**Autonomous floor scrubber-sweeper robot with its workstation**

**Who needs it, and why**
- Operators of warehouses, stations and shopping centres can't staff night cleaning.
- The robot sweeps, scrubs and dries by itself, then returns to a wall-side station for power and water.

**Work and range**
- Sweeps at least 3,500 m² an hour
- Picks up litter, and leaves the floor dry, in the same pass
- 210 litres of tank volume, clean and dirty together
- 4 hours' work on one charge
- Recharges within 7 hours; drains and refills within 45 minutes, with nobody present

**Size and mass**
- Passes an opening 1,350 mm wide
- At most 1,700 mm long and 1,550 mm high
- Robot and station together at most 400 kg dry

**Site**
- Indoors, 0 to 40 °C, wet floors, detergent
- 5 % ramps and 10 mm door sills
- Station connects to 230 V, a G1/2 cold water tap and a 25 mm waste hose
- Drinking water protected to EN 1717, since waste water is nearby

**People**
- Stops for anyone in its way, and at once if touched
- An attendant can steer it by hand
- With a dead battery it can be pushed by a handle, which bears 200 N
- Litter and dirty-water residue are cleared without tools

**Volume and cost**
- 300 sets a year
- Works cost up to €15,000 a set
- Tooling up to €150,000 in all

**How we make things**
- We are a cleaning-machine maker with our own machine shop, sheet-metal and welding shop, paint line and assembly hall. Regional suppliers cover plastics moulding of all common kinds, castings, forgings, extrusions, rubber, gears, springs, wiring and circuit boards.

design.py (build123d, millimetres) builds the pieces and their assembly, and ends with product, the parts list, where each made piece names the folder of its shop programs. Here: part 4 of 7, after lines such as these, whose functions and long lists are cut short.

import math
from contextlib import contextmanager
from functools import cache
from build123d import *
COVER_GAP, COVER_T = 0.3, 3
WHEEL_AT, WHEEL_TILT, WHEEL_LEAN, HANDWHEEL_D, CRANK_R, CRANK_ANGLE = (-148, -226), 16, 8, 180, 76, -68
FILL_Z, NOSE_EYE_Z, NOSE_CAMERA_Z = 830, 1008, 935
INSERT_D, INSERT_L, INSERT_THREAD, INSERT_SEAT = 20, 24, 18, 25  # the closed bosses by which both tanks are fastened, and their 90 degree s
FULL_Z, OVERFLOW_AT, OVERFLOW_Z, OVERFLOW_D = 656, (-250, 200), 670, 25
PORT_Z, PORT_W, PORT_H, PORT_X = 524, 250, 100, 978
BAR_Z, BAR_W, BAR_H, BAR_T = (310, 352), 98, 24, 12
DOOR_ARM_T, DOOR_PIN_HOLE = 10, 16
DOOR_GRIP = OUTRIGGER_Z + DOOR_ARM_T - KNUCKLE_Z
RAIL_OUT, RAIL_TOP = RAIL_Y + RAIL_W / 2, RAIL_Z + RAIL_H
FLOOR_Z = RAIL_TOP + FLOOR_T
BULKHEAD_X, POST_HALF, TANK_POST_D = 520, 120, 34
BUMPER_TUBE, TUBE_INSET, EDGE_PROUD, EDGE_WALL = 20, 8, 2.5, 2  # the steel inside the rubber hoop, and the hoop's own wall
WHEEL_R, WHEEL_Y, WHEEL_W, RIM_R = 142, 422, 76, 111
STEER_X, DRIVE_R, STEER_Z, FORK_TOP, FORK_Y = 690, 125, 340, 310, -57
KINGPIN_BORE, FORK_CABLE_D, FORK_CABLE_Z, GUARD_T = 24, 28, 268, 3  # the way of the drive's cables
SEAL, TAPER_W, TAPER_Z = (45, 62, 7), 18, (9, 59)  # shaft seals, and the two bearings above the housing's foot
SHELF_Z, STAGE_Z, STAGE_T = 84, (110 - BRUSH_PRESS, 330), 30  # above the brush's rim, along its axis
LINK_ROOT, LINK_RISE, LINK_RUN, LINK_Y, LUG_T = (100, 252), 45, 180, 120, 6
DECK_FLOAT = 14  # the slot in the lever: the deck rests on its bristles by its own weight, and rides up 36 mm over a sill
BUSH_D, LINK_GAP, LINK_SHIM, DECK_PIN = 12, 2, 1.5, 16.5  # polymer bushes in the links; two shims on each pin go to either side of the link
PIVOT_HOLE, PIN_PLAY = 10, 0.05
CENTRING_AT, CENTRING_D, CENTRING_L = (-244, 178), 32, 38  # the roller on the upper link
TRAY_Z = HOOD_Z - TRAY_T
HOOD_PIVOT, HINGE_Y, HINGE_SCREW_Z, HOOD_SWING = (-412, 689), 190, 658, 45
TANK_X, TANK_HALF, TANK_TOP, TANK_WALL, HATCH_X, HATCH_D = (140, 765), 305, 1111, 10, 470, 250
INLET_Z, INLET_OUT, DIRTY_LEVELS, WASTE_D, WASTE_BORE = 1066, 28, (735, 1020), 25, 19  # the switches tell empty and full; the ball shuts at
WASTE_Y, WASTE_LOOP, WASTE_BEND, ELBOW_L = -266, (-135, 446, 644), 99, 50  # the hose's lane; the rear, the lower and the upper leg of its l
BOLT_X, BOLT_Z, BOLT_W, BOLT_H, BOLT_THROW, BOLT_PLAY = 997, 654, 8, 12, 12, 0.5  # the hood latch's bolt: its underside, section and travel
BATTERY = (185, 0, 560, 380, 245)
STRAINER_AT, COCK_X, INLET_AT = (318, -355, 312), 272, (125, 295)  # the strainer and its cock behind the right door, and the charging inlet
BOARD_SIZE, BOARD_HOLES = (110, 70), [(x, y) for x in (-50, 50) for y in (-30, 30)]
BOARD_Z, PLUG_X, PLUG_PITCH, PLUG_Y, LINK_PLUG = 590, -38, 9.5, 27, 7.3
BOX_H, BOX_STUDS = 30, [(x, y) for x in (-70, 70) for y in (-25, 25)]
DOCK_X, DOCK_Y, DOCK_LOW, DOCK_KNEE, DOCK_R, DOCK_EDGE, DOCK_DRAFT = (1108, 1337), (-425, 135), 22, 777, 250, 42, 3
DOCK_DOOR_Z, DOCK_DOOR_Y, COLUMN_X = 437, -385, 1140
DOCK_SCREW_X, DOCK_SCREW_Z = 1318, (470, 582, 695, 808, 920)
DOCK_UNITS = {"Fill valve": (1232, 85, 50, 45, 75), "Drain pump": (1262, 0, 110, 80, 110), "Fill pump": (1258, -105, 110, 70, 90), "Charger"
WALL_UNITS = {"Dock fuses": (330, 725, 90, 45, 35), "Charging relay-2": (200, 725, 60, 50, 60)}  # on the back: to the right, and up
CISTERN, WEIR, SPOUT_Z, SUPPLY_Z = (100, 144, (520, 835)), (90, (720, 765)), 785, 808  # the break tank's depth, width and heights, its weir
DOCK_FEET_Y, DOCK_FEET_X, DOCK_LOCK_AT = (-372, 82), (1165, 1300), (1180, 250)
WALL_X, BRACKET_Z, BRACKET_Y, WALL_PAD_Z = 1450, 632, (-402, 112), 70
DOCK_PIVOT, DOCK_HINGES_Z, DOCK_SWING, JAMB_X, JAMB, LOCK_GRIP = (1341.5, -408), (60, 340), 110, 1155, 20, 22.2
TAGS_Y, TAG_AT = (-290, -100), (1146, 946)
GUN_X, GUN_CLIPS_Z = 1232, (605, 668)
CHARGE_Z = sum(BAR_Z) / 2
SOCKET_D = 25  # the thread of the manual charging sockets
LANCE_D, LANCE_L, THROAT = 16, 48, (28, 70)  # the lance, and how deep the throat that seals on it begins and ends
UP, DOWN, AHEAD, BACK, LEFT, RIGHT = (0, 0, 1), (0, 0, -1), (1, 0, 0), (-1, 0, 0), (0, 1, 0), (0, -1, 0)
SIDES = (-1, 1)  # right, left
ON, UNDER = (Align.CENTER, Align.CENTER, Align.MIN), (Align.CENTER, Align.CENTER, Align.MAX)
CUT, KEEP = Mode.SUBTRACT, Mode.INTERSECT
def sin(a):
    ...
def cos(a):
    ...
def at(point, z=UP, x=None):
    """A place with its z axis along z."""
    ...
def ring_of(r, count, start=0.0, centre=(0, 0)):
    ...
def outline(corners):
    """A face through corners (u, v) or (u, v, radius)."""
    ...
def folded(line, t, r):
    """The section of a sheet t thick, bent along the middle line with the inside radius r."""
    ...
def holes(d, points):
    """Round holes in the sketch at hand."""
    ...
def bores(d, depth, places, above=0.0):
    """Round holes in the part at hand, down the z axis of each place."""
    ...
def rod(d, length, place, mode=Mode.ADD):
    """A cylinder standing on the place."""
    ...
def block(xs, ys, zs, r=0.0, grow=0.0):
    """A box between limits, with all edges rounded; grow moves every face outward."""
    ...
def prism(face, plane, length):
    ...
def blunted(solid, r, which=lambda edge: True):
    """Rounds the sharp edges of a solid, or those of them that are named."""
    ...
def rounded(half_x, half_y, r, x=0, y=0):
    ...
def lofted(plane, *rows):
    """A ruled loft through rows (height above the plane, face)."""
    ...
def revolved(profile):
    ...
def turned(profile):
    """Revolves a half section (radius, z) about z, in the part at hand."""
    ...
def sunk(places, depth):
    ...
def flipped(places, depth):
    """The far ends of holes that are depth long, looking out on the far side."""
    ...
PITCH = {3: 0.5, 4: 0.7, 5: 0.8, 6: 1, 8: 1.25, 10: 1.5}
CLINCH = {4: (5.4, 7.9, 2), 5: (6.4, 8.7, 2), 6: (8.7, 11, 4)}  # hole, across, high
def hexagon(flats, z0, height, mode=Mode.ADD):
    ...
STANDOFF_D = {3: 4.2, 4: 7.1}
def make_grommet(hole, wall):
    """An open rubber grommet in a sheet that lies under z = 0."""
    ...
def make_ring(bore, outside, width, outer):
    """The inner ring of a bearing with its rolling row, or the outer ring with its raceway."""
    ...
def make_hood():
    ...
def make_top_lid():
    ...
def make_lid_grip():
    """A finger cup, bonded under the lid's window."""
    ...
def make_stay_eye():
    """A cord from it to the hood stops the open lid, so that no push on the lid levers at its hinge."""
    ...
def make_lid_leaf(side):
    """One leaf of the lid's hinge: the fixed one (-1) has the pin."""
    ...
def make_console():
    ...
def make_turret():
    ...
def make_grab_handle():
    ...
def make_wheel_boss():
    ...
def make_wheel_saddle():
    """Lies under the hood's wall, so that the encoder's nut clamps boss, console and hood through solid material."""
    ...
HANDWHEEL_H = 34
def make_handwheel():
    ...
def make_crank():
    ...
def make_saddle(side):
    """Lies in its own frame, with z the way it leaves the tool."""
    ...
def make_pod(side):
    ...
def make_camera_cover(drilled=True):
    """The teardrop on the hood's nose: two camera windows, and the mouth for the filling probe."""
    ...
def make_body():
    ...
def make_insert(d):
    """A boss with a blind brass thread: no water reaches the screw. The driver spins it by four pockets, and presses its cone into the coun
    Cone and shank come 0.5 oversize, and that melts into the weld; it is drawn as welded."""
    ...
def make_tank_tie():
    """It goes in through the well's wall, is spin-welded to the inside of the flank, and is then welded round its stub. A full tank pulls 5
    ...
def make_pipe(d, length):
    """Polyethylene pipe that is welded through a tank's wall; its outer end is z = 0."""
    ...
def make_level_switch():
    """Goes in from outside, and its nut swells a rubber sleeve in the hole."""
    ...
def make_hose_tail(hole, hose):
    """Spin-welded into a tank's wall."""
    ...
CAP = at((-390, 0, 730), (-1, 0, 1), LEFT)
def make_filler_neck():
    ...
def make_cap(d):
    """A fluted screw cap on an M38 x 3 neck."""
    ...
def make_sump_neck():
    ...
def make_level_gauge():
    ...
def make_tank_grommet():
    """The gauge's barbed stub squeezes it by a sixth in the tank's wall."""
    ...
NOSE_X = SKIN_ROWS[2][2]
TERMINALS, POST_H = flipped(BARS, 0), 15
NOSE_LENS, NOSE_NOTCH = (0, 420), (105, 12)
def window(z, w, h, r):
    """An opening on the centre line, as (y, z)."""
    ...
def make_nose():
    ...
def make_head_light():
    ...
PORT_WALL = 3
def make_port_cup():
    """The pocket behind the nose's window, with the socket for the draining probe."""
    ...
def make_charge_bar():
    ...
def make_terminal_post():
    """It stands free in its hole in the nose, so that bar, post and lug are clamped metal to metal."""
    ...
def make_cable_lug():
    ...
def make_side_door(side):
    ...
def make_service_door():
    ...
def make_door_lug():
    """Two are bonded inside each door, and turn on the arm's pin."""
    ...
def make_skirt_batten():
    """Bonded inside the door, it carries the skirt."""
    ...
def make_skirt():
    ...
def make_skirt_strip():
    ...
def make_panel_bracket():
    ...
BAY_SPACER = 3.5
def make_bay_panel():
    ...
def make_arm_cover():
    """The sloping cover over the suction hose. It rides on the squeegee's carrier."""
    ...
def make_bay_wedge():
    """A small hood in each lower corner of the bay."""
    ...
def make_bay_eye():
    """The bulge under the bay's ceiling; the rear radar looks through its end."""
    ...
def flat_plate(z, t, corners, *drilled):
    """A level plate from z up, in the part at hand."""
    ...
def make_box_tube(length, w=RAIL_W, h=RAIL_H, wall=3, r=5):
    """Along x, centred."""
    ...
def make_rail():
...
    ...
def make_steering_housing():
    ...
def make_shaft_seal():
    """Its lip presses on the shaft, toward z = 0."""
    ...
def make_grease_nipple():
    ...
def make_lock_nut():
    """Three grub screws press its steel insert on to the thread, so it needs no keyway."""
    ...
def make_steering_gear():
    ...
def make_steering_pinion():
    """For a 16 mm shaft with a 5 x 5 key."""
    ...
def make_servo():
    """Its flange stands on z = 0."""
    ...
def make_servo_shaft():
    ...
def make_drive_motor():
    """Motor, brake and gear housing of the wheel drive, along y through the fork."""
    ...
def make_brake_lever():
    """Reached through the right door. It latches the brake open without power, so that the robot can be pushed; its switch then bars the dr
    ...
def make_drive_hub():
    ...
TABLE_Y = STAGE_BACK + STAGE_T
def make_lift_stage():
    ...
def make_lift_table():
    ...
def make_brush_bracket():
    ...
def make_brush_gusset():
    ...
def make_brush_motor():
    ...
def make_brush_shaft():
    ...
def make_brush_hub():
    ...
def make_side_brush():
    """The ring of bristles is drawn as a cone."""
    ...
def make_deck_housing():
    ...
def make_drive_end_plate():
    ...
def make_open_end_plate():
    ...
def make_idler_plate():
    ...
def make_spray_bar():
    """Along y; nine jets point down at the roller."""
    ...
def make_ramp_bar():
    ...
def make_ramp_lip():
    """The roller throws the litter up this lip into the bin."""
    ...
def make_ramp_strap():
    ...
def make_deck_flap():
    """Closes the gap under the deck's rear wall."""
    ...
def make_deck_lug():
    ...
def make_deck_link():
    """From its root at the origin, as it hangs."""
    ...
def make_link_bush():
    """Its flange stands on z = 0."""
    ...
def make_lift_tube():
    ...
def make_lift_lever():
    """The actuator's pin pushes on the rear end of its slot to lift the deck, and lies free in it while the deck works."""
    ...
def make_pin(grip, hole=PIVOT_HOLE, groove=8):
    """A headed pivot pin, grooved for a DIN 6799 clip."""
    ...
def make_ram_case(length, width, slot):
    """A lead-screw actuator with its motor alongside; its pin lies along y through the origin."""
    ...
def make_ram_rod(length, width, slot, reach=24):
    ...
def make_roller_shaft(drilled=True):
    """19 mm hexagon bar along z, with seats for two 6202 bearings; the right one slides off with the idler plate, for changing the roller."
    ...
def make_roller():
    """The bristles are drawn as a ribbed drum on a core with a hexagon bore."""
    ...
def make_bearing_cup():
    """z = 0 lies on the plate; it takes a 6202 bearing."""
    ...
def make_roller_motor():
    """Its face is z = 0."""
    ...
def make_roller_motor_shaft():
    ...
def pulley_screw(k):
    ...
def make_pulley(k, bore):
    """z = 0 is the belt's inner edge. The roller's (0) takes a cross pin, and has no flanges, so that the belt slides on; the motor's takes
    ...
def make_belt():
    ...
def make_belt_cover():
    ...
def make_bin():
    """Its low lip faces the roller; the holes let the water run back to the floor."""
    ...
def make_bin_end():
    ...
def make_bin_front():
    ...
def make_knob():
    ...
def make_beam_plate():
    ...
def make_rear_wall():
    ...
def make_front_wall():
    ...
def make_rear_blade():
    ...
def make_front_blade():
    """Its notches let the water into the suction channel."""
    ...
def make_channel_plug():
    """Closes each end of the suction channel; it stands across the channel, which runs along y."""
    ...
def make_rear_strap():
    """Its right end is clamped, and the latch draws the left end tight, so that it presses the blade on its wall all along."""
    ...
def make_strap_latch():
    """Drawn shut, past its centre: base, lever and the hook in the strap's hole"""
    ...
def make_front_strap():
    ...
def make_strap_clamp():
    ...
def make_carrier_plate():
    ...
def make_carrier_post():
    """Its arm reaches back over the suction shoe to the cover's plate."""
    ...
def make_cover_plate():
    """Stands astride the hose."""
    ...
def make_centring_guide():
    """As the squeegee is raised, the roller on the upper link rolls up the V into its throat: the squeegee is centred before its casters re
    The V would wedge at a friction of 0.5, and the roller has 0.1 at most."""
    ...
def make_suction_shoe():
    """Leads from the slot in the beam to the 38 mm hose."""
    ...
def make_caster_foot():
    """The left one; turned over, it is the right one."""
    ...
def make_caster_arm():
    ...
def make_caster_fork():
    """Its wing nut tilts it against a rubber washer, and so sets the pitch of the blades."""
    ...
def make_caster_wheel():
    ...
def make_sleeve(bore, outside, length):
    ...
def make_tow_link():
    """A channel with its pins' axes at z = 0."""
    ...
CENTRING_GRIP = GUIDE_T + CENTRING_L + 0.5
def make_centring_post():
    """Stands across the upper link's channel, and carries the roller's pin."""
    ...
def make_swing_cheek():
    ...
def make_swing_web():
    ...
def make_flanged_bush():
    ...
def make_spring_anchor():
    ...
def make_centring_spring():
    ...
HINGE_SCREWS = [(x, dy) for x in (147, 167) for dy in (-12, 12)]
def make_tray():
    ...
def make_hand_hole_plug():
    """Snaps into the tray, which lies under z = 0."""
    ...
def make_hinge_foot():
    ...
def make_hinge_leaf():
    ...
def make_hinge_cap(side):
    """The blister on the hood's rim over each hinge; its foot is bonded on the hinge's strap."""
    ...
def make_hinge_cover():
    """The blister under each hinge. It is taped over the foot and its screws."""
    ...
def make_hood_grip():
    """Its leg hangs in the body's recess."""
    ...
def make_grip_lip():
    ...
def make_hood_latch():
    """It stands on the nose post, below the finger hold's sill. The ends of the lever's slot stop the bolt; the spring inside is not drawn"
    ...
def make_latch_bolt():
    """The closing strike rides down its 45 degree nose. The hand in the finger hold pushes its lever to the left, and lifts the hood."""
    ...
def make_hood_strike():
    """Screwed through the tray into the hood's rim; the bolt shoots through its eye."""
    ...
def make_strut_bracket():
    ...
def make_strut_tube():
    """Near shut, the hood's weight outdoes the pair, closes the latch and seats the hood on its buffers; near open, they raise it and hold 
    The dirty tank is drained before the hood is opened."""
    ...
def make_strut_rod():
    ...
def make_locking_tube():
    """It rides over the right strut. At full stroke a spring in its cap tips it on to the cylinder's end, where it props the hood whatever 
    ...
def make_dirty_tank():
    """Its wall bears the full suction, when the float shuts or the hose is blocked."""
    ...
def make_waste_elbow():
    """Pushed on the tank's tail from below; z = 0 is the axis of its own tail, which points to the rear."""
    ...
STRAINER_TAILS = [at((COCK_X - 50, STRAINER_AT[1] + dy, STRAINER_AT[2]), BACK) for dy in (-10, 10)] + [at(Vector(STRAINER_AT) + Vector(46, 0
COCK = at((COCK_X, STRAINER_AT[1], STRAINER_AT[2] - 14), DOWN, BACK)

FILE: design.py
def make_strainer():
    """Both of the tank's outlets meet ahead of its cock. Its bowl is unscrewed downward, and drips on the floor."""
    (x, y, z), face = STRAINER_AT, -RAIL_OUT - LUG_T
    with BuildPart() as p:
        with BuildSketch(Plane.XZ.offset(-face)):
            add(outline([(COCK_X - 28, z - 10, 4), (x + 22, z - 10, 4), (x + 22, z + 34, 4), (COCK_X - 28, z + 34, 4)]))
            holes(5.5, STRAINER_SCREWS)
        extrude(amount=3)
        add([block((x - 24, x + 24), (y - 25, face - 1), (z - 14, z + 14), 3), block((COCK_X - 28, x - 20), (y - 19, y + 19), (z - 14, z + 12), 3)])
        add(Pos(x, y, z - 14) * revolved([(0, 0), (23, 0), (23, -10), (20, -10), (19, -42, 8), (0, -42)]))
        for tail in STRAINER_TAILS:
            rod(12, 24, tail * Pos(0, 0, -24))
        bores(8, 24, STRAINER_TAILS)
        bores(8.1, 10, [COCK])
        for turn, side in ((0, -1), (90, 1)):  # the lever's stops
            rod(4, 4, COCK * Rot(0, 0, turn) * Pos(13, side * 7.05))
    return p.part


def make_cock_lever():
    """Drawn open, in line with the hoses."""
    with BuildPart() as p:
        flat_plate(0.1, 6, rounded(26, 5, 4.5, 20))
        rod(8, 10, Pos(0, 0, -9.8))
    return p.part


def make_battery():
    x, y, length, width, height = BATTERY
    with BuildPart() as p:
        flat_plate(0, 4, [(a * (length / 2 - 40), b * (width / 2 + 25), 8) for a, b in ((-1, -1), (1, -1), (1, 1), (-1, 1))], (6.6, [(u - x, v - y) for u, v in BATTERY_SCREWS]))
        with BuildSketch():
            RectangleRounded(length, width, 10)
        extrude(amount=height - 10)
        add([block((s * 190 - 8, s * 190 + 8), (-60, 60), (height - 12, height), 3) for s in SIDES])
        add(block((-250, -190), (width / 2 - 2, width / 2 + 22), (150, 180), 3))
    return p.part


def make_io_board():
    with BuildPart() as p:
        with BuildSketch():
            RectangleRounded(*BOARD_SIZE, 2)
            holes(3.2, BOARD_HOLES)
        extrude(amount=1.6)
    return p.part


def make_board_cover():
    """Its rim seals on the wall at z = 0. The leads go through two rows of membranes, which are drawn as slots"""
    a, b = BOARD_SIZE[0] / 2 + 7, BOARD_SIZE[1] / 2 + 7
    with BuildPart() as p:
        flat_plate(0, 3, rounded(a + 16, b + 4, 6), (4.5, BOX_STUDS))
        extrude(rounded(a, b, 6), BOX_H)
        extrude(rounded(a - 2, b - 2, 4), BOX_H - 2, mode=CUT)
        add([prism(rounded(44, 4, 3.9, 0, s * PLUG_Y), Plane.XY, BOX_H) for s in SIDES], mode=CUT)
    return p.part


# ---------------------------------------------------------------- the workstation
DOCK_SLOPE = sin(DOCK_DRAFT) / cos(DOCK_DRAFT)
DOCK_MID = sum(DOCK_Y) / 2


def dock_side(side, x, z, lift=0.0):
    """A place on the dock's right (-1) or left flank."""
    normal = Vector(-sin(DOCK_DRAFT), side * cos(DOCK_DRAFT), 0)
    return at(Vector(x, DOCK_Y[side > 0] - side * (DOCK_X[1] - x) * DOCK_SLOPE, z) + normal * lift, normal, AHEAD)


def dock_top(y, angle, lift=0.0):
    """A place on the dock's arch, so many degrees up from its front."""
    normal = Vector(-cos(angle), 0, sin(angle))
    return at(Vector(DOCK_X[0] + DOCK_R, y, DOCK_KNEE) + normal * (DOCK_R + lift), normal, RIGHT)


@cache
def dock_form(wall=0.0):
    """The dock's cover as a solid that runs on past its rims; with a wall, the room inside."""
    x0, x1, r = DOCK_X[0] + wall, DOCK_X[1] + 10, DOCK_R - wall
    arc = [Vector(DOCK_X[0] + DOCK_R - r * cos(a), DOCK_KNEE + r * sin(a)) for a in (0, 45, 89)]
    corners = [arc[2], Vector(arc[2].X, -20), Vector(x0, -20), arc[0]]
    profile = Face(Wire([Edge.make_three_point_arc(*arc), *[Edge.make_line(a, b) for a, b in zip(corners, corners[1:])]]))
    plan = [tuple(dock_side(s, x, 0, -wall).position)[:2] for s, x in ((-1, x0 - 10), (-1, x1 + 20), (1, x1 + 20), (1, x0 - 10))]
    solid = (prism(profile, Plane.XZ.offset(-300), 900) & prism(outline(plan), Plane.XY.offset(-30), 1200)).solids()[0]
    solid = solid.fillet(DOCK_EDGE - wall, [e for e in solid.edges() if abs(e.center().Y - DOCK_MID) > 100 and e.center().Z > 0 and e.center().X < x1])

    def scoop(y0, y1, z0, z1, r, depth):
        """A recess with flanks at 45 degrees."""
        floor = DOCK_X[0] + depth + wall
        rim = lambda g: outline([(y0 - g, z0 - g, r + g), (y1 + g, z0 - g, r + g), (y1 + g, z1 + g, r + g), (y0 - g, z1 + g, r + g)]).outer_wire()
        recess = Solid.make_loft([Plane.YZ.offset(floor - d) * rim(d + wall * (math.sqrt(2) - 1)) for d in (0, depth + wall + 2)], True)
        return recess.fillet(10 + wall, recess.faces().sort_by(Axis.X)[-1].edges())

    solid = solid.cut(scoop(-135, 58, -100, 1000, 20, 16), scoop(-335, -195, 110, 662, 62, 12))
    return blunted(solid, 13 - wall, lambda e: e.center().X < DOCK_X[0] + 30 and e.center().Z > 0)


PROBES = [(FILL_Z, 78, 78), (PORT_Z, 116, 70), (CHARGE_Z, 108, 84)]  # height, and the window in the cover
DOCK_STOP = dock_top(-275, 70)
DOCK_LAMPS = [dock_top(y, 55) for y in (-215, -185, -155, -125)]
DOCK_BUTTON, DOCK_PORT, DOCK_FLAP, DOCK_LOCK = [dock_side(-1, x, z) for x, z in ((1268, 898), (1266, 846), (1282, 632), DOCK_LOCK_AT)]
GUN_CLIPS = [dock_side(-1, GUN_X, z) * Rot(0, 0, 90) for z in GUN_CLIPS_Z]
DOCK_SCREWS = [dock_side(s, DOCK_SCREW_X, z) for s in SIDES for z in DOCK_SCREW_Z]
DOOR_EARTH, BACK_EARTH = dock_side(-1, 1270, 400, -1) * Rot(180, 0, 0), at((DOCK_X[1], -330, 400), BACK)


def probe_windows():
    return [window(z, w, h, min(w, h) / 2 - 1 if z > CHARGE_Z else 12) for z, w, h in PROBES]


def make_dock_cover():
    with BuildPart() as p:
        add(dock_form())
        add(dock_form(COVER_T), mode=CUT)
        add(block((1000, DOCK_X[1]), (-600, 600), (DOCK_LOW + 0.5, 1200)), mode=KEEP)
        add(block((1000, 1400), (-600, DOCK_DOOR_Y), (0, DOCK_DOOR_Z + 2)), mode=CUT)
        add([prism(w, Plane.YZ.offset(1100), 38) for w in probe_windows()], mode=CUT)
        drilled = [(4.5, DOCK_SCREWS), (22.3, [DOCK_STOP, DOCK_BUTTON, DOCK_LENS]), (16.5, [DOCK_PORT]), (SOCKET_D + 0.5, [DOCK_FLAP]), (8.5, DOCK_LAMPS), (4.5, GUN_CLIPS)]
        add([place * Solid.make_cylinder(d / 2, 8, Plane.XY.offset(-6)) for d, places in drilled for place in places], mode=CUT)
    return p.part

def make_dock_door():
    """It wraps round the front corner."""
    flank = lambda x: tuple(dock_side(-1, x, 0, -2).position)[:2]
    with BuildPart() as p:
        extrude(Plane.XY.offset(DOCK_LOW + 1) * folded([flank(DOCK_X[1]), flank(DOCK_X[0] + 2), (DOCK_X[0] + 2, DOCK_DOOR_Y - 2)], 2, 22), DOCK_DOOR_Z - DOCK_LOW - 1)
        bores(4, 2, flipped([DOOR_EARTH], 0))
        bores(19.5, 4, [DOCK_LOCK])
    return p.part


DOCK_BACK_X = DOCK_X[1] - 2
DOCK_BOARD = at((DOCK_BACK_X - 8, -160, 640), BACK, RIGHT)
BRACKET_SCREWS = [(y - s * 22, BRACKET_Z + dz) for s, y in zip(SIDES, BRACKET_Y) for dz in (-26, 26)]
WALL_PADS = [(DOCK_MID + s * 150, WALL_PAD_Z) for s in SIDES]
DOCK_DRAIN, GUN_UNION, PUMP_PORT = (0, 260), (-340, 520), 22  # the drain pump's ports lie so far from its middle
DOCK_WALL = at((DOCK_BACK_X, 0, 0), BACK, RIGHT)
WALL_NUTS = [DOCK_WALL * at((*e, -2), DOWN) for unit in WALL_UNITS.values() for e in ears(*unit)]
CISTERN_SCREWS = [at((DOCK_BACK_X, s * 55, z), AHEAD) for s in SIDES for z in (CISTERN[2][0] + 20, SUPPLY_Z)]
CISTERN_OUTLET = at((DOCK_BACK_X - 45, -48, CISTERN[2][0] - 24), DOWN)
MAINS_AT = (-280, 420)


def weir(grow=0):
    wide, (low, top) = WEIR
    return rounded(wide / 2 + grow, (top - low) / 2 + grow, 3 + grow, 0, (low + top) / 2)


def make_break_tank():
    """The mains end in its float valve, whose spout is 65 above the weir: a type AB air gap to EN 1717. The weir spills out behind the dock.
    The valve's float, which shuts 30 below the weir, is not drawn"""
    (deep, wide, zs), x = CISTERN, DOCK_BACK_X
    with BuildPart() as p:
        add(block((x - deep, x), (-wide / 2, wide / 2), zs, 8))
        extrude(Plane.YZ.offset(x) * weir(3), 12)
        rod(12, 24, CISTERN_OUTLET * Pos(0, 0, -24))
        add(block((x - deep, x), (-wide / 2, wide / 2), zs, 8, -3), mode=CUT)
        add(prism(weir(), Plane.YZ.offset(x - 3), 15), mode=CUT)
        bores(8, 27, [CISTERN_OUTLET])
        for screw in CISTERN_SCREWS:
            rod(12, 11, screw * Pos(0, 0, -11))
        bores(5, 8, CISTERN_SCREWS)
        supply, spout = at((x + 20, 0, SUPPLY_Z), AHEAD), at((x - 45, 0, SPOUT_Z))
        rod(21, 80, supply * Pos(0, 0, -80))  # G1/2
        rod(14, SUPPLY_Z - SPOUT_Z, spout)
        bores(12, 72, [supply])
        rod(8, SUPPLY_Z - SPOUT_Z, spout, CUT)
    return p.part


def make_dock_back():
    flank = lambda s, x: (x, dock_side(s, x, 0, -COVER_T - 1.05).position.Y)
    x, top = DOCK_X[1] - 1, DOCK_KNEE + DOCK_R - 7
    with BuildPart() as p:
        extrude(Plane.XY.offset(DOCK_LOW) * folded([flank(-1, x - 36), flank(-1, x), flank(1, x), flank(1, x - 36)], 2, 2), 960 - DOCK_LOW)
        extrude(Plane.YZ.offset(DOCK_BACK_X) * outline([(DOCK_Y[0] + 9, 960), (DOCK_Y[1] - 9, 960), (DOCK_Y[1] - 9, top, 38), (DOCK_Y[0] + 9, top, 38)]), 2)
        with BuildSketch(Plane.YZ.offset(DOCK_BACK_X)):  # the charger's air comes in low and leaves high
            with Locations((-260, 190), (-260, 810)), GridLocations(18, 1, 12, 1):
                SlotOverall(90, 7, rotation=90)
        extrude(amount=2, mode=CUT)
        bores(CLINCH[4][0], 3, sunk(DOCK_SCREWS, COVER_T))
        bores(4, 2, flipped([BACK_EARTH], 0))
        for d, points in ((CLINCH[6][0], BRACKET_SCREWS + WALL_PADS), (20.5, [GUN_UNION]), (22, [(0, SUPPLY_Z)]), (32.5, [DOCK_DRAIN]), (16.5, [MAINS_AT])):
            bores(d, 2, [at((DOCK_X[1], y, z), AHEAD) for y, z in points])
        add(prism(weir(4), Plane.YZ.offset(DOCK_BACK_X), 2), mode=CUT)
        bores(5.5, 2, sunk(CISTERN_SCREWS, -2))
        bores(CLINCH[5][0], 2, WALL_NUTS)
        bores(STANDOFF_D[3], 2, [DOCK_BOARD * Pos(u, v, -8) for u, v in BOARD_HOLES])
        bores(4, 2, [DOCK_BOARD * Pos(u, v, -8) for u, v in BOX_STUDS])
    return p.part


def make_dock_base():
    corner = lambda s, x, r: (*tuple(dock_side(s, x, 0, -1).position)[:2], r)
    with BuildPart() as p:
        flat_plate(DOCK_LOW - 4, 4, [corner(-1, DOCK_X[0] + 16, 30), corner(-1, DOCK_X[1] + 4, 2), corner(1, DOCK_X[1] + 4, 2), corner(1, DOCK_X[0] + 16, 30)],
                   (9, [(x, y) for x in DOCK_FEET_X for y in DOCK_FEET_Y]), (CLINCH[5][0], [e for unit in DOCK_UNITS.values() for e in ears(*unit)]))
    return p.part


def make_dock_foot():
    """A rubber-soled skid on two levelling studs."""
    half = (DOCK_FEET_X[1] - DOCK_FEET_X[0]) / 2
    with BuildPart() as p:
        with BuildSketch():
            SlotCenterToCenter(2 * half, 76)
        extrude(amount=5)
        for s in SIDES:
            with Locations((s * half, 0, 5)):
                Cone(34, 24, DOCK_LOW - 9, align=ON)
        bores(8, 14, [at((s * half, 0, DOCK_LOW - 4)) for s in SIDES])
    return p.part


PROBE_SCREWS = [(s * 56, z + dz) for z, dz in ((FILL_Z, -10), (PORT_Z, 46), (PORT_Z, -46), (CHARGE_Z, 52), (CHARGE_Z, -52)) for s in SIDES]
COLUMN_TOP, COLUMN_HALF, COLUMN_DEPTH, STAY_X, DOCK_BEAM = 872, 73, 40, 1150, 540
COLUMN_HOLES, DOCK_LENS = [(24, FILL_Z), (40, PORT_Z), (40, CHARGE_Z)], at((DOCK_X[0] + 16, 0, NOSE_LENS[1]), BACK)


def make_dock_column():
    """A channel, which bears the full push of the robot's drive; two stays tie its top to the back."""
    x, y = COLUMN_X + 1.5, COLUMN_HALF - 1.5
    with BuildPart() as p:
        extrude(Plane.XY.offset(DOCK_LOW) * folded([(COLUMN_X + COLUMN_DEPTH, -y), (x, -y), (x, y), (COLUMN_X + COLUMN_DEPTH, y)], 3, 3), COLUMN_TOP - DOCK_LOW, dir=UP)
        bores(CLINCH[5][0], 3, [at((COLUMN_X, y, z), BACK) for y, z in PROBE_SCREWS])
        for d, z in (*COLUMN_HOLES, (30, NOSE_LENS[1])):
            bores(d, 3, [at((COLUMN_X, 0, z), BACK)])
    return p.part


def make_dock_tube(length):
    return make_box_tube(length, JAMB, JAMB, 2, 3)


def probe_foot(z):
    """The flange by which a probe is screwed to the column, in the part at hand."""
    screws = [(y, v) for y, v in PROBE_SCREWS if abs(v - z) < 60]
    extrude(Plane.YZ.offset(COLUMN_X) * rounded(65, max(42, *[abs(v - z) + 8 for y, v in screws]), 6, 0, z), -3)
    bores(5.5, 3, [at((COLUMN_X - 3, y, v), BACK) for y, v in screws])


FILL_CONE, CONE_L = at((COLUMN_X, 0, FILL_Z), BACK), 71


def cone_room():
    return FILL_CONE * revolved([(0, 0), (34.5, 0), (33.8, 23.6), (24.6, CONE_L - 3, 1.5), (0, CONE_L - 3)])


def make_fill_cone(drilled=True):
    with BuildPart() as p:
        probe_foot(FILL_Z)
        add(FILL_CONE * revolved([(0, 0), (37.5, 0), (36.8, 24), (27, CONE_L, 3), (0, CONE_L)]))
        add(cone_room(), mode=CUT)
        if drilled:
            bores(20.5, 4, [FILL_CONE * Pos(0, 0, CONE_L)])
    return p.part


def make_fill_nozzle():
    """An M20 x 1 nut holds it in the cone; its lance seals in the throat of the robot's mouth."""
    r, neck = LANCE_D / 2, 62
    tip = neck + LANCE_L
    with BuildPart() as p:
        turned([(4, -30), (5.2, -30), (6, -26), (6, -14), (9.3, -14), (10, -13.3), (10, -2.5), (9.2, -2.5), (9.2, 0), (23, 0), (23, 34), (r, neck), (r, tip - 6), (r - 2.5, tip), (4, tip)])
    return p.part


SEAL_FREE, SEAL_FITTED, CONTACT_TRAVEL, CONTACT_PUSHED = 44, 32, 24, 10  # the robot may stop 10 mm short or long, and 12 mm aside
PROBE_TIP = PORT_X + PORT_WALL + SEAL_FITTED


def probe_form(wall=0.0):
    tube = lofted(Plane.YZ, (COLUMN_X, rounded(56 - wall, 33 - wall, 31 - wall, 0, PORT_Z)), (PROBE_TIP + wall, rounded(53 - wall, 30 - wall, 28 - wall, 0, PORT_Z)))
    return tube.fillet(6 - wall, tube.edges().group_by(Axis.X)[0])


def make_drain_probe():
    """The hose runs inside it to the tail behind its nozzle."""
    tip, r, bore = at((PROBE_TIP, 0, PORT_Z), BACK), WASTE_D / 2, WASTE_BORE / 2
    with BuildPart() as p:
        probe_foot(PORT_Z)
        add(probe_form())
        add(probe_form(3), mode=CUT)
        add(tip * revolved([(0, -27), (r - 0.1, -27), (r + 0.3, 0), (r, 8), (0, 8)]))
        add(tip * revolved([(0, -27), (bore + 0.4, -27), (bore, -1.5), (bore + 0.2, 8), (0, 8)]), mode=CUT)
    return p.part


def make_probe_seal():
    """A bellows, drawn as the docked robot squeezes it against the floor of its port."""
    r, lip = WASTE_D / 2 - 0.2, SEAL_FITTED + 0.3
    folds = [(22, 10), (17.5, 15), (22, 20), (17.5, 25), (22, lip)]
    with BuildPart() as p:
        turned([(r, 0), (r + 4, 0), (r + 4, 5), *[(u + 4, z) for u, z in folds], *folds[::-1], (r, 7.5)])
    return p.part


CONTACT_X = NOSE_X + 0.3 + BAR_T  # the face of the robot's bars


def make_charge_contact():
    with BuildPart() as p:
        add(block((0, 4 + CONTACT_TRAVEL - CONTACT_PUSHED), (-40, 40), (-9, 9)))
    return p.part


def make_charge_head():
    """It carries two sprung contacts, which are drawn pushed in by the docked robot."""
    with BuildPart() as p:
        probe_foot(CHARGE_Z)
        extrude(Plane.YZ.offset(COLUMN_X - 2) * outline([(a * 51, CHARGE_Z + b * 39, 10) for a, b in ((-1, -1), (1, -1), (1, 1), (-1, 1))]), CONTACT_X + 6 + CONTACT_TRAVEL - CONTACT_PUSHED - COLUMN_X)
        bores(46, 3, [at((COLUMN_X, 0, CHARGE_Z), AHEAD)])
    return p.part


TAG = Pos(TAG_AT[0], 0, TAG_AT[1]) * Rot(0, -72, 0)


def tag_form(wall=0.0):
    return lofted(Plane.XY, (-wall, rounded(38 - wall, 40 - wall, 5 - wall)), (-75, rounded(44 - wall, 46 - wall, 5 - wall, -2)))


def tag_seat():
    """The dock's arch, in the tag's frame."""
    return TAG.inverse() * at((DOCK_X[0] + DOCK_R, -100, DOCK_KNEE), LEFT) * Solid.make_cylinder(DOCK_R + 0.05, 200)


def make_tag():
    """A wedge that holds an optical tag toward the robot."""
    with BuildPart() as p:
        add(tag_form())
        add([tag_form(3), tag_seat()], mode=CUT)
        extrude(rounded(27, 27, 2), -0.6, mode=CUT)
    return p.part


def make_lamp():
    with BuildPart() as p:
        turned([(0, -12), (4, -12), (4, 0), (6, 0), (5, 2.5), (0, 3)])
    return p.part


def make_service_port():
    """A dished bezel round a hexagon cap, with the stud for its tether."""
    with BuildPart() as p:
        turned([(0, -16), (8, -16), (8, 0), (21, 0), (21, 4, 1.5), (18, 4), (15, 1.5), (11, 1.5), (11, 16), (5, 16), (4, 20), (0, 20)])
        hexagon(23, 6, 9)
    return p.part


def make_socket_flap():
    with BuildPart() as p:
        flat_plate(0, 12, [(a * 21, b * 45, 5) for a, b in ((-1, -1), (1, -1), (1, 1), (-1, 1))])
        Cylinder(SOCKET_D / 2, 20, align=UNDER)
    return p.part


def make_cam_lock():
    with BuildPart() as p:
        turned([(6.05, 0.1 - LOCK_GRIP), (9.5, 0.1 - LOCK_GRIP), (9.5, 0), (21, 0), (21, 2), (12, 8), (7.55, 8), (7.55, 4), (6.05, 4)])
    return p.part


def make_lock_plug():
    with BuildPart() as p:
        turned([(0, -LOCK_GRIP), (6, -LOCK_GRIP), (6, 4.1), (7.5, 4.1), (7.5, 8), (0, 8)])
        add(block((-4, 4), (-4, 4), (-LOCK_GRIP - 2.3, -LOCK_GRIP)))
        add(block((-1, 1), (-4, 4), (5, 9)), mode=CUT)
        bores(6, 12, [at((0, 0, -LOCK_GRIP - 2.3), DOWN)])
    return p.part


def make_lock_cam():
    """It sits on the plug's 8 mm square, and turns behind the jamb."""
    with BuildPart() as p:
        flat_plate(-LOCK_GRIP - 2.5, 2.5, rounded(22, 9, 8, -13).cut(rounded(4.05, 4.05, 0)).faces()[0])
    return p.part


JAMB_H = DOCK_DOOR_Z - 15 - DOCK_LOW


def make_dock_jamb():
    return make_dock_tube(JAMB_H)


def make_dock_hinge(fixed):
    """The half with the pin is welded to the dock's back, the other to the door's edge."""
    edge, door = DOCK_X[1] - DOCK_PIVOT[0], DOCK_Y[0] + 1 - DOCK_PIVOT[1]
    with BuildPart() as p:
        if fixed:
            turned([(0, 0), (4, 0), (4, 30), (2, 30), (2, 50), (0, 50)])
            add(block((edge, edge + 2), (2, 18), (0, 30)))
            add([Rot(0, 0, DOCK_SWING) * block((edge + 2.1, 1), ys, zs) for ys, zs in (((-8, 0), (0, 30)), ((-8, -4.2), (30, 45)))])  # its stop
        else:
            turned([(2.05, 30.1), (4, 30.1), (4, 60), (0, 60), (0, 51), (2.05, 51)])
            add(block((edge + 0.06, edge + 2.06), (door, 0), (30.1, 60)))
    return p.part


def make_spray_gun():
    """Its handle lies along x."""
    with BuildPart() as p:
        add(at((-22, 0, 0), AHEAD) * revolved([(0, 0), (10, 0), (11, 3), (11, 96), (7.5, 122), (0, 122)]))
        rod(20, 60, at((106, 0, 0), (0.12, 1, 0)) * Pos(0, 0, -36))
        extrude(Plane.XY.offset(-5) * outline([(104, -15), (84, -17, 20), (68, -23, 2), (69, -28, 2), (86, -25, 20), (104, -21)]), 10, dir=UP)  # its trigger
    return p.part


def make_wall_bracket():
    """The right one, about its middle height; turned over, it is the left one."""
    x0 = DOCK_X[1] + 1.5
    with BuildPart() as p:
        extrude(Plane.XY * folded([(x0, 36), (x0, 0), (WALL_X - 1.5, 0), (WALL_X - 1.5, -48)], 3, 3), 57, both=True)
        extrude(Plane.XZ * outline([(1300, -42), (x0 + 42, -42), (x0 + 58, -57), (1500, -57), (1500, 57), (x0 + 58, 57), (x0 + 42, 42), (1300, 42)]), 100, both=True, mode=KEEP)
        with BuildSketch(Plane.XZ):
            with Locations((x0 + 28, 0)), GridLocations(10, 54, 3, 2):
                SlotOverall(16, 5, rotation=90)
        extrude(amount=2, both=True, mode=CUT)
        bores(6.6, 3, [at((x0 + 1.5, 22, dz), AHEAD) for dz in (-26, 26)])
        bores(9, 3, [at((WALL_X, -27, 0), AHEAD)])
    return p.part


def make_wall_anchor():
    with BuildPart() as p:
        turned([(0, -50), (4, -50), (4, 0), (10, 0), (10, 2), (4, 2), (4, 16), (0, 16)])
        hexagon(13, 2, 7)
    return p.part


def make_wall_pad():
    with BuildPart() as p:
        turned([(0, -14), (3, -14), (3, 0), (6, 0), (6, 20), (12, 24), (26, 40), (26, 48), (0, 48)])
    return p.part


def make_bulkhead_union():
    """G1/2 outside, a 12 mm hose tail inside."""
    with BuildPart() as p:
        turned([(4, -30), (6, -30), (6, -8), (10, -8), (10, 0), (10.5, 0), (10.5, 18), (4, 18)])
        add(prism(outline(ring_of(15, 6)), Plane.XY, 4).cut(Solid.make_cylinder(4, 4)))
    return p.part


def make_waste_union():
    """A 25 mm hose tail at each end; the inner one points down at the pump's outlet, along x."""
    r, bore, reach = WASTE_D / 2, WASTE_BORE / 2, DOCK_BACK_X - DOCK_UNITS["Drain pump"][0] - PUMP_PORT
    with BuildPart() as p:
        turned([(0, -34), (r, -34), (r, -10), (16, -10), (16, 0), (21, 0), (21, 4), (r + 2, 4), (r + 2, reach + r + 2, 6), (0, reach + r + 2)])
        rod(WASTE_D, ELBOW_L, at((0, 0, reach), AHEAD))
        rod(WASTE_BORE, reach + 35 + bore, Pos(0, 0, -34), CUT)
        rod(WASTE_BORE + 0.5, ELBOW_L, at((0, 0, reach), AHEAD), CUT)
    return p.part


def make_gland():
    with BuildPart() as p:
        turned([(4.5, -8), (8, -8), (8, 0), (10.5, 0), (10.5, 19), (7.6, 25), (4.5, 25)])
    return p.part


# ---------------------------------------------------------------- the pieces
S235, S355, S304, S303, C45, ALU = "mild steel S235", "structural steel S355", "stainless steel 304", "stainless steel 303", "steel C45", "aluminium 6061-T6"
WHITE, GREY, DARK, SOFT = "#f2f2f2 plastic", "#45484c plastic", "#1e1f21 plastic", "#3c3d3f rubber"
BLACK, BRIGHT, ZINC, SILVER, TREAD = "black paint", "stainless steel", "zinc steel", "aluminium", "#a9aaab plastic"
PANEL_NUTS = {8: (0.75, 10, 2, 0.6), 12: (0.75, 14, 2.5, 1.2), 16: (1.5, 19, 3, 2.8), 19: (1, 23, 3, 4), 20: (1, 24, 4, 6), 22: (1, 27, 4, 8), 25: (1.5, 30, 5, 12), 32: (1.5, 38, 5, 19), 50: (1.5, 60, 7, 68)}  # pitch, across flats, high, grams


def made(make, material, finish, *sizes, **more):
    return make, sizes, {"material": material, "finish": finish, **more}


def bought(make, what, material, finish, grams, *sizes, **more):
    return make, sizes, {"bought": what, "material": material, "finish": finish, "grams": grams, **more}


def threads(d, depth, places, male=False, pitch=None):
    """Threads that run down the z axis of each place."""
    return [{"male": male, "d": d, "pitch": pitch or PITCH[d], "from": list(p.position), "to": list((p * Pos(0, 0, -depth)).position)} for p in places]


def barrel(d, length):
    """The thread by which a fitting is held in a panel."""
    return threads(d, length, [Pos()], True, PANEL_NUTS[d][0])


def bearing(name, what, *sizes, grams, material="bearing steel 100Cr6"):
    return {f"{name} {ring} ring": bought(make_ring, what, material, "steel", grams, *sizes, ring == "outer") for ring in ("inner", "outer")}


def handed(name, make, material, finish):
    return {f"{hand} {name}": made(make, material, finish, side) for side, hand in zip(SIDES, ("Right", "Left"))}


RAM = "lead-screw linear actuator 36 V, self-locking, with end switches and Hall feedback"
SERVO = "servo motor 36 V 200 W with planetary gearbox 50:1 and absolute encoder"
WHEEL_DRIVE = "wheel hub motor 36 V 800 W with planetary gearbox 32:1, spring-applied brake with a latching hand release, and two encoders"
STAGE = "lead-screw lifting slide 36 V 300 N, 58 mm stroke, self-locking, with end switches"
BRUSH_MOTOR, ROLLER_DRIVE = "gear motor 36 V 80 W 30:1, sealed", "motor 36 V 600 W 2700 rpm, sealed"
LIDAR, ENCODER = "16-line lidar 12 V 10 W", "absolute encoder 12 V, serial, with a 12 mm shaft and a friction brake"
STRUT = "pair of gas struts 10/22, 300 N extended and 430 N at most compressed, with end stops, one with a sprung locking tube"
SLAM_LATCH = f"stainless slam latch with a bevelled bolt, {BOLT_THROW} mm throw, a 15 N return spring and a finger lever"
HOOD_HINGE, LID_HINGE = "stainless strap hinge", "stainless friction hinge 90 mm, 1 N m, with a stop"
STRAINER = "water strainer, 50 mesh, with a stop cock and a twin inlet, 12 mm tails"
CHARGING_HEAD = f"charging head 60 V 50 A with two sprung contacts, {CONTACT_TRAVEL} mm travel, and a docking switch that closes after 2 mm"
CAM_LOCK, DOCK_HINGE = "cam lock M19, 22 mm grip", "weld-on pin hinge 60 mm with a stop"
TANK_LID = "screw lid 250 mm with gasket and a notched weld-on ring"
UNIT_KINDS = {  # what it is, finish, grams
    "Water pump": ("diaphragm pump 24 V 40 W, 4 l/min, IP65", DARK, 1300),
    "Water valve": ("solenoid valve 24 V 6 W, IP65, 12 mm tails", DARK, 250),
    "Actuator driver": ("four-channel motor driver 36 V 4 x 8 A, CAN", SILVER, 250),
    "Traction driver": ("motor driver 36 V 90 A peak with safe torque off and a safe brake output, CAN", SILVER, 1500),
    "Brush driver": ("motor driver 36 V, 40 A + 25 A + 2 x 8 A, CAN", SILVER, 600),
    "Rinse valve": ("three-way motor ball valve 24 V 5 W, 12 mm tails", DARK, 480),
    "Main fuse": ("fuse box 80 V with fuses of 150, 60, 60 and 15 A and a minus bar", DARK, 250),
    "Branch fuses": ("fuse box 80 V with fuses of 100, 80, 30 and 20 A and a minus bar", DARK, 320),
    "Charging relay": ("two-pole relay 80 V 63 A, coil 24 V 2 W", DARK, 280),
    "Converter": ("isolated converter 30 to 50 V to 24 V 8 A and 12 V 12 A, with two fused inputs behind diodes", SILVER, 850),
    "Contactor": ("contactor 36 V 200 A with a mirror contact, coil 24 V", DARK, 500),
    "Precharge module": ("precharge relay 24 V with a resistor of 10 Ohm, 50 W", DARK, 120),
    "Safety relay": ("configurable safety relay 24 V with two-channel inputs, an 8.2 kOhm input for a safety edge, a two-channel speed monitor, contactor feedback and ten outputs", "yellow plastic", 420),
    "Steering driver": ("servo driver 36 V 20 A peak with safe torque off, CAN", SILVER, 400),
    "Computer": ("fanless computer 12 V 60 W with inertial unit, Ethernet switch and modem", SILVER, 2300),
    "Charger": ("battery charger 230 V to 44 V 40 A and 24 V 8 A, IP65, with fan, fuse, mains switch and earth stud", SILVER, 6500),
    "Drain pump": ("diaphragm waste pump 24 V 60 W, 7 l/min, duckbill valves, 25 mm tails", DARK, 1800),
    "Fill pump": ("diaphragm pump 24 V 70 W, 11 l/min, with a 2.5 bar pressure switch", DARK, 1500),
    "Dock fuses": ("fuse box 80 V with two fuses of 50 A and a minus bar", DARK, 200),
    "Fill valve": ("solenoid valve 24 V 8 W with a 1 bar pressure reducer and a reed flow meter, 11 l/min", DARK, 450),
}

PIECES = {
    # Frame
    "Rail": made(make_rail, S235, BLACK),
    "Cross member": made(make_cross_member, S235, BLACK),
    "Swing member": made(make_swing_member, S235, BLACK),
    "Floor plate": made(make_floor_plate, S235, BLACK),
    "Tank post": made(make_tank_post, S235, BLACK),
    "Axle plate": made(make_axle_plate, S235, BLACK),
    "Axle tube": made(make_axle_tube, S235, BLACK),
    "Stub axle": made(make_stub_axle, S355, BLACK),
    "Swing stop": made(make_swing_stop, S235, BLACK),
    "Swing pin": made(make_swing_pin, S355, BLACK),
    "Steering plate": made(make_steering_plate, S355, BLACK),
    "Brush hanger": made(make_brush_hanger, S235, BLACK),
    "Strainer hanger": made(make_strainer_hanger, S235, BLACK),
    "Inlet hanger": made(make_inlet_hanger, S235, BLACK),
    "Link hanger": made(make_link_hanger, S235, BLACK),
    "Ram lug": made(make_ram_lug, S235, BLACK),
    "Centring guide": made(make_centring_guide, S235, BLACK),
    "Outrigger": made(make_outrigger, S235, BLACK),
    "Door arm": made(make_door_arm, S355, BLACK),
    "Chin hanger": made(make_chin_hanger, S235, BLACK),
    "Chin plate": made(make_chin_plate, S235, BLACK),
    "Bumper": made(make_bumper, S235, BLACK),
    "Chin cover": made(make_chin_cover, "ABS", GREY),
    "Bulkhead": made(make_bulkhead, "aluminium 5052-H32", SILVER),
    "Nose post": made(make_nose_post, S235, BLACK),
    "Panel bracket": made(make_panel_bracket, S304, BRIGHT),
    "Strut bracket": made(make_strut_bracket, S304, BRIGHT),
    "Safety edge": bought(make_safety_edge, "hollow rubber safety edge 34 mm with a contact strip, 8.2 kOhm, 11 mm overtravel", "rubber EPDM", SOFT, 330),
    "Tube plug": bought(make_tube_plug, "ribbed plug for 34 mm tube", "LDPE", DARK, 8, TANK_POST_D),
    "Bumper plug": bought(make_tube_plug, "ribbed plug for 20 mm tube", "LDPE", DARK, 3, BUMPER_TUBE),
    "Door catch": bought(make_door_catch, "magnetic catch 40 N on an M8 stem", "PA6", DARK, 15, threads=barrel(8, 10)),
    **{f"Grommet {hole}": bought(make_grommet, f"open grommet for a {hole} mm hole in {wall} mm", "rubber EPDM", SOFT, grams, hole, wall) for hole, wall, grams in ((FORK_CABLE_D, 10, 4), (24, 3, 2), (40, 3, 3), (56, 3, 4))},
    # Wheels and steering
    "Wheel hub": made(make_wheel_hub, "aluminium A356", "#c9cacc paint"),
    "Hub cap": made(make_hub_cap, ALU, SILVER),
    "Bearing spacer": made(make_sleeve, S303, BRIGHT, 25.2, 32, 28),
    "End washer": made(make_end_washer, S304, BRIGHT),
    "Rear tyre": bought(make_tyre, "bonded polyurethane tyre 284 x 76", "TPU", TREAD, 2200, RIM_R, WHEEL_R, WHEEL_W),
    "Drive tyre": bought(make_tyre, "bonded polyurethane tyre 250 x 88", "TPU", "#55575a plastic", 2100, 97, DRIVE_R, 88),
    "Fork": made(make_fork, S355, BLACK),
    "Cable guard": made(make_cable_guard, S235, BLACK),
    "Kingpin": made(make_kingpin, S355, BLACK, threads=threads(35, 14.3, [Pos(0, 0, KINGPIN_TOP - 1.2)], True, 1.5)),
    "Steering housing": made(make_steering_housing, ALU, SILVER),
    "Steering gear": made(make_steering_gear, C45, "blackened steel"),
    "Steering pinion": made(make_steering_pinion, C45, "blackened steel"),
    "Lock nut": bought(make_lock_nut, "KMK 7 lock nut M35 x 1.5 with an integral locking device", C45, "blackened steel", 65, threads=threads(35, 9, [Pos(0, 0, 9)], pitch=1.5)),
    "Seal ring": made(make_sleeve, S303, BRIGHT, 35.1, SEAL[0], SEAL_RING),
    "Steering seal": bought(make_shaft_seal, "radial shaft seal 45 x 62 x 7", "rubber NBR", SOFT, 14),
    "Grease nipple": bought(make_grease_nipple, "grease nipple DIN 71412 A M6", S303, BRIGHT, 3, threads=threads(6, 5.5, [Pos()], True)),
    "Steering servo": bought(make_servo, SERVO, ALU, DARK, 2900),
    "Steering servo shaft": bought(make_servo_shaft, SERVO, C45, "steel", 105),
    "Drive motor": bought(make_drive_motor, WHEEL_DRIVE, ALU, "#55575a paint", 11500, threads=threads(8, 10, [at((x, FORK_Y, z), RIGHT) for x, z in DRIVE_SCREWS])),
    "Drive hub": bought(make_drive_hub, WHEEL_DRIVE, "cast iron", "#55575a paint", 6000),
    "Brake lever": bought(make_brake_lever, WHEEL_DRIVE, S235, "#d8202a paint", 70),
    **bearing("Wheel bearing", "sealed ball bearing 6205-2RS", 25, 52, 15, grams=65),
    **bearing("Roller bearing", "sealed stainless ball bearing 6202-2RS", 15, 35, 11, grams=22, material="stainless steel 420"),
    **bearing("Steering bearing", "tapered roller bearing 32007", 35, 62, 18, grams=110),
    # Side brushes
    "Brush bracket": made(make_brush_bracket, S304, BRIGHT),
    "Brush gusset": made(make_brush_gusset, S304, BRIGHT),
    "Brush hub": made(make_brush_hub, ALU, SILVER),
    "Lift stage": bought(make_lift_stage, STAGE, ALU, DARK, 900, threads=threads(5, 10, [at((x, STAGE_BACK, z), RIGHT) for x, z in STAGE_SCREWS])),
    "Lift table": bought(make_lift_table, STAGE, ALU, SILVER, 200, threads=threads(5, 8, [at((x, TABLE_Y, z), LEFT) for x, z in TABLE_SCREWS])),
    "Brush motor": bought(make_brush_motor, BRUSH_MOTOR, ALU, "#55575a paint", 1300, threads=threads(5, 9, [at((x, y, SHELF_Z + 4), DOWN) for x, y in BRUSH_MOTOR_SCREWS])),
    "Brush motor shaft": bought(make_brush_shaft, BRUSH_MOTOR, C45, "steel", 50),
    "Side brush": bought(make_side_brush, "side brush 350 mm, nylon bristles", "PA6", "#3c3d3f plastic", 420),
    # Roller deck
    "Deck housing": made(make_deck_housing, S304, BLACK),
    "Drive end plate": made(make_drive_end_plate, S304, BLACK),
    "Open end plate": made(make_open_end_plate, S304, BLACK),
    "Idler plate": made(make_idler_plate, S304, BLACK),
    "Spray bar": made(make_spray_bar, S304, BLACK),
    "Ramp bar": made(make_ramp_bar, S304, BLACK),
    "Ramp lip": made(make_ramp_lip, "rubber NR", SOFT),
    "Ramp strap": made(make_ramp_strap, S304, BRIGHT),
    "Deck flap": made(make_deck_flap, "rubber NR", SOFT),
    "Deck lug": made(make_deck_lug, S304, BLACK),
    "Deck link": made(make_deck_link, S355, BLACK),
    "Lift tube": made(make_lift_tube, S235, BLACK),
    "Lift lever": made(make_lift_lever, S355, BLACK),
    "Roller shaft": made(make_roller_shaft, S303, BRIGHT),
    "Bearing cup": made(make_bearing_cup, ALU, SILVER),
    "Belt cover": made(make_belt_cover, "ABS", DARK),
    "Bin": made(make_bin, S304, BRIGHT),
    "Bin end": made(make_bin_end, "stainless steel 430", BRIGHT),

    "Bin front": made(make_bin_front, S304, BRIGHT),
    **{f"Pin {grip:g}": made(make_pin, C45, ZINC, grip) for grip in (12.5, 22, 84, 91)},
    "Door pin": made(make_pin, S355, BLACK, DOOR_GRIP, DOOR_PIN_HOLE, 12),
    f"Pin {DECK_PIN}": made(make_pin, S303, BRIGHT, DECK_PIN),
    "Link bush": bought(make_link_bush, "flanged polymer plain bearing 10 x 12 x 7", "acetal (POM)", DARK, 0.6),
    "Link shim": bought(make_sleeve, "shim ring DIN 988 10 x 16 x 1.5", S304, BRIGHT, 1.4, 10.1, 16, LINK_SHIM),
    "Roller": bought(make_roller, "roller brush 150 x 700, polypropylene bristles, 19 mm hexagon bore", "PP", "#d8d8d0 plastic", 2600),
    "Roller motor": bought(make_roller_motor, ROLLER_DRIVE, ALU, DARK, 5000, threads=threads(6, 12, [Pos(x, y, 0) for x, y in ring_of(36, 4, 45)])),
    "Roller motor shaft": bought(make_roller_motor_shaft, ROLLER_DRIVE, C45, "steel", 65),
    "Roller pulley": bought(make_pulley, "timing pulley HTD 5M, 48 teeth, 15 mm, without flanges, bored and cross-drilled", ALU, SILVER, 240, 0, 15),
    "Motor pulley": bought(make_pulley, "timing pulley HTD 5M, 16 teeth, 15 mm", C45, "steel", 80, 1, 12, threads=threads(5, 6, [pulley_screw(1)])),
    "Belt": bought(make_belt, "timing belt HTD 475-5M-15", "rubber CR", "black rubber", 30),
    "Bin knob": bought(make_knob, "mushroom knob 36 mm, M6", "PA6", DARK, 18, threads=threads(6, 12, [at((0, 0, 0), DOWN)])),
    "Deck actuator": bought(make_ram_case, RAM + ", 3000 N", ALU, DARK, 1500, 250, 22, 6.6),
    "Deck actuator rod": bought(make_ram_rod, RAM + ", 3000 N", S304, BRIGHT, 350, 250, 22, 6.6, 24 + DECK_FLOAT),
    # Squeegee
    "Beam plate": made(make_beam_plate, S304, BRIGHT),
    "Rear wall": made(make_rear_wall, S304, BRIGHT),
    "Front wall": made(make_front_wall, S304, BRIGHT),
    "Rear blade": made(make_rear_blade, "rubber NR", SOFT),
    "Front blade": made(make_front_blade, "rubber NR", SOFT),
    "Channel plug": made(make_channel_plug, "rubber NR", SOFT),
    "Rear strap": made(make_rear_strap, S304, BRIGHT),
    "Front strap": made(make_front_strap, S304, BRIGHT),
    "Strap clamp": made(make_strap_clamp, S304, BRIGHT),
    "Carrier plate": made(make_carrier_plate, S304, BRIGHT),
    "Carrier post": made(make_carrier_post, S304, BRIGHT),
    "Cover plate": made(make_cover_plate, S304, BRIGHT),
    "Suction shoe": made(make_suction_shoe, "ABS", GREY),
    "Caster foot": made(make_caster_foot, S304, BRIGHT),
    "Caster arm": made(make_caster_arm, S304, BRIGHT),
    "Caster fork": made(make_caster_fork, S304, BRIGHT),
    "Wheel sleeve": made(make_sleeve, S303, BRIGHT, 6.2, 12, 26),
    "Tow link": made(make_tow_link, S304, BRIGHT),
    "Centring post": made(make_centring_post, S304, BRIGHT),
    "Centring pin": made(make_pin, S304, BRIGHT, CENTRING_GRIP),
    "Centring roller": made(make_sleeve, "acetal (POM)", DARK, PIVOT_HOLE + 0.2, CENTRING_D, CENTRING_L),
    "Swing cheek": made(make_swing_cheek, S235, BLACK),
    "Swing web": made(make_swing_web, S235, BLACK),
    "Swing sleeve": made(make_sleeve, S235, BLACK, 24, 36, 84),
    "Swing bush": made(make_flanged_bush, "phosphor bronze", "bronze"),
    "Actuator spacer": made(make_sleeve, "acetal (POM)", DARK, 10.2, 16, 25.5),
    "Centring spring": made(make_centring_spring, "spring steel", "blackened steel"),
    "Guide wheel": bought(make_caster_wheel, "polyurethane wheel 82 x 24, plain bore 12", "TPU", TREAD, 110),
    "Strap latch": bought(make_strap_latch, "stainless over-centre squeegee latch, 300 N, with an adjustable hook", S304, BRIGHT, 45),
    "Bay spacer": bought(make_sleeve, "nylon spacer for M6, 6.4 x 16 x 3.5", "PA6", DARK, 1, 6.4, 16, BAY_SPACER),
    "Large washer": bought(make_sleeve, "large washer for M6, 6.4 x 18 x 1.6", S304, BRIGHT, 3, 6.4, 18, 1.6),
    "Shim": bought(make_sleeve, "shim ring 6 x 12 x 1", S304, BRIGHT, 0.7, 6.1, 12, 1),
    "Rubber washer": bought(make_sleeve, "rubber washer 6.4 x 16 x 3.6", "rubber EPDM", SOFT, 0.7, 6.4, 16, 3.6),
    "Spring anchor": bought(make_spring_anchor, "spring anchor M4", S303, BRIGHT, 6, threads=threads(4, 4, [Pos()], True)),
    "Squeegee actuator": bought(make_ram_case, RAM + ", 1000 N, pulls only, so that its load floats", ALU, DARK, 950, 150, 24.6, 0),
    "Squeegee actuator rod": bought(make_ram_rod, RAM + ", 1000 N, pulls only, so that its load floats", S304, BRIGHT, 250, 150, 33.6, 0),
    # Body
    "Body": made(make_body, "HDPE", GREY),
    "Tank tie": made(make_tank_tie, "HDPE", DARK),
    "Nose": made(make_nose, "ABS", GREY),
    "Service door": made(make_service_door, "ABS", GREY),
    **handed("door", make_side_door, "ABS", GREY),
    "Door lug": made(make_door_lug, "ABS", DARK),
    "Skirt batten": made(make_skirt_batten, "ABS", DARK),
    "Skirt": made(make_skirt, "rubber NR", SOFT),
    "Skirt strip": made(make_skirt_strip, S304, BRIGHT),
    "Port cup": made(make_port_cup, "ABS", DARK),
    "Charging bar": made(make_charge_bar, "brass C360", "brass"),
    "Bay panel": made(make_bay_panel, S235, "#45484c paint"),
    "Arm cover": made(make_arm_cover, "ABS", GREY),
    "Bay wedge": made(make_bay_wedge, "ABS", GREY),
    "Bay eye": made(make_bay_eye, "ABS", GREY),
    "Small hose tail": made(make_hose_tail, "HDPE", DARK, 16, 12),
    "Waste hose tail": made(make_hose_tail, "HDPE", DARK, 28, WASTE_D),
    "Overflow pipe": made(make_pipe, "HDPE", DARK, OVERFLOW_D, OVERFLOW_Z - FLOOR_Z + 20),
    "Inlet pipe": made(make_pipe, "HDPE", DARK, 38, HATCH_X - HATCH_D / 2 - TANK_X[0] + INLET_OUT - 1),
    "Large hose tail": made(make_hose_tail, "HDPE", DARK, 38, 38),
    **{f"Insert M{d}": bought(make_insert, f"closed spin-weld boss 20 x 24 with a 25 mm seating cone, drive pockets and a moulded-in brass thread M{d}", "HDPE", GREY, 10, d, threads=threads(d, INSERT_THREAD, [Pos()])) for d in (6, 8)},
    "Filler neck": bought(make_filler_neck, "spin-weld filler elbow M38 x 3", "HDPE", DARK, 35, threads=threads(38, 13, [CAP * Pos(0, 0, 3.23)], True, 3)),
    "Sump neck": bought(make_sump_neck, "spin-weld neck M38 x 3", "HDPE", DARK, 12, threads=threads(38, 14, [Pos(0, 0, 18)], True, 3)),
    "Filler cap": bought(make_cap, "vented screw cap M38 x 3", "PP", DARK, 40, 66, threads=threads(38, 13, [Pos(0, 0, 3.23)], pitch=3)),
    "Sump cap": bought(make_cap, "screw cap M38 x 3 with gasket", "PP", DARK, 20, 50, threads=threads(38, 13, [Pos(0, 0, 3.23)], pitch=3)),
    "Level gauge": bought(make_level_gauge, "sight gauge 338 mm with a low-level switch", "PC", "#c8c8c8 plastic", 130),
    "Strainer": bought(make_strainer, STRAINER, "PA6", DARK, 260),
    "Cock lever": bought(make_cock_lever, STRAINER, "PA6", "#d8202a plastic", 5),
    "Level switch": bought(make_level_switch, "side-mounted float switch with a compression seal for a 22 mm hole", "PP", DARK, 25),
    "Tank grommet": bought(make_tank_grommet, "top-hat tank grommet, 8 mm in a 12 mm hole", "rubber EPDM", SOFT, 1.2),
    "Head light": bought(make_head_light, "flexible LED strip 24 V 12 W", "PVC", "white plastic", 90),
    "Terminal post": bought(make_terminal_post, "brass hexagon post M6 x 15, male and female", "brass C360", "brass", 17, threads=threads(6, 5, [Pos()], True) + threads(6, 11, [Pos(0, 0, POST_H)])),
    "Cable lug": bought(make_cable_lug, "tubular cable lug 16 mm2, M6", "copper", "chrome", 8),
    "Spring washer": bought(make_sleeve, "conical spring washer DIN 6796 for M6, pressed flat", "stainless spring steel 301", BRIGHT, 1.4, 6.4, 14, 1.5),
    # Hood
    "Hood": made(make_hood, "HDPE", WHITE),
    "Tray": made(make_tray, "aluminium 5052-H32", BLACK),
    "Hood grip": made(make_hood_grip, S304, BLACK),
    "Grip lip": made(make_grip_lip, S304, BLACK),
    "Dirty tank": made(make_dirty_tank, "HDPE", GREY),
    "Top lid": made(make_top_lid, "ABS", WHITE),
    "Lid grip": made(make_lid_grip, "ABS", WHITE),
    "Console": made(make_console, "ABS", WHITE),
    "Turret": made(make_turret, "ABS", WHITE),
    "Handwheel boss": made(make_wheel_boss, "PA12", "#f2f2f2 paint"),
    "Handwheel saddle": made(make_wheel_saddle, "PA12", WHITE),
    **handed("hinge cap", make_hinge_cap, "PA12", "#f2f2f2 paint"),
    "Hinge cover": made(make_hinge_cover, "PA12", "#45484c paint"),
    "Handwheel": made(make_handwheel, ALU, SILVER, threads=threads(8, 19, [Pos(CRANK_R, 0, HANDWHEEL_H)])),
    "Crank": made(make_crank, ALU, SILVER, threads=threads(8, 13, [Pos(0, 0, -3)], True)),
    "Grab handle": made(make_grab_handle, "aluminium 6061-T4", SILVER),
    **handed("saddle", make_saddle, "ABS", WHITE),
    **handed("pod", make_pod, "ABS", WHITE),
    "Camera cover": made(make_camera_cover, "ABS", WHITE),
    "Hood hinge foot": bought(make_hinge_foot, HOOD_HINGE, S304, "#3c3d3f paint", 130),
    "Hood hinge strap": bought(make_hinge_leaf, HOOD_HINGE, S304, "#3c3d3f paint", 330, threads=threads(5, 5, [Pos(x, y, TRAY_Z - HOOD_PIVOT[1]) for x, y in HINGE_SCREWS])),
    "Hood latch": bought(make_hood_latch, SLAM_LATCH, S304, BLACK, 330),
    "Hood latch bolt": bought(make_latch_bolt, SLAM_LATCH, "stainless steel 420", "blackened steel", 70),
    "Hood strike": bought(make_hood_strike, f"stainless eye strike on a two-hole plate, for a latch bolt of {BOLT_W} x {BOLT_H}", S304, "blackened steel", 60),
    "Lid hinge foot": bought(make_lid_leaf, LID_HINGE, S304, "#f2f2f2 paint", 40, -1),
    "Lid hinge leaf": bought(make_lid_leaf, LID_HINGE, S304, "#f2f2f2 paint", 35, 1),
    "Gas strut": bought(make_strut_tube, STRUT, S235, BLACK, 400),
    "Stay eye": bought(make_stay_eye, "bond-on eye, 28 mm base", "ABS", WHITE, 2),
    "Gas strut rod": bought(make_strut_rod, STRUT, C45, "chrome", 260),
    "Locking tube": bought(make_locking_tube, STRUT, ALU, "#d8202a paint", 150),
    "Hand hole plug": bought(make_hand_hole_plug, "blanking plug for a 125 mm hole in 3 mm", "LDPE", DARK, 30),
    "Waste elbow": bought(make_waste_elbow, "push-on elbow 25 mm with a seal and a 25 mm hose tail", "PP", DARK, 30),
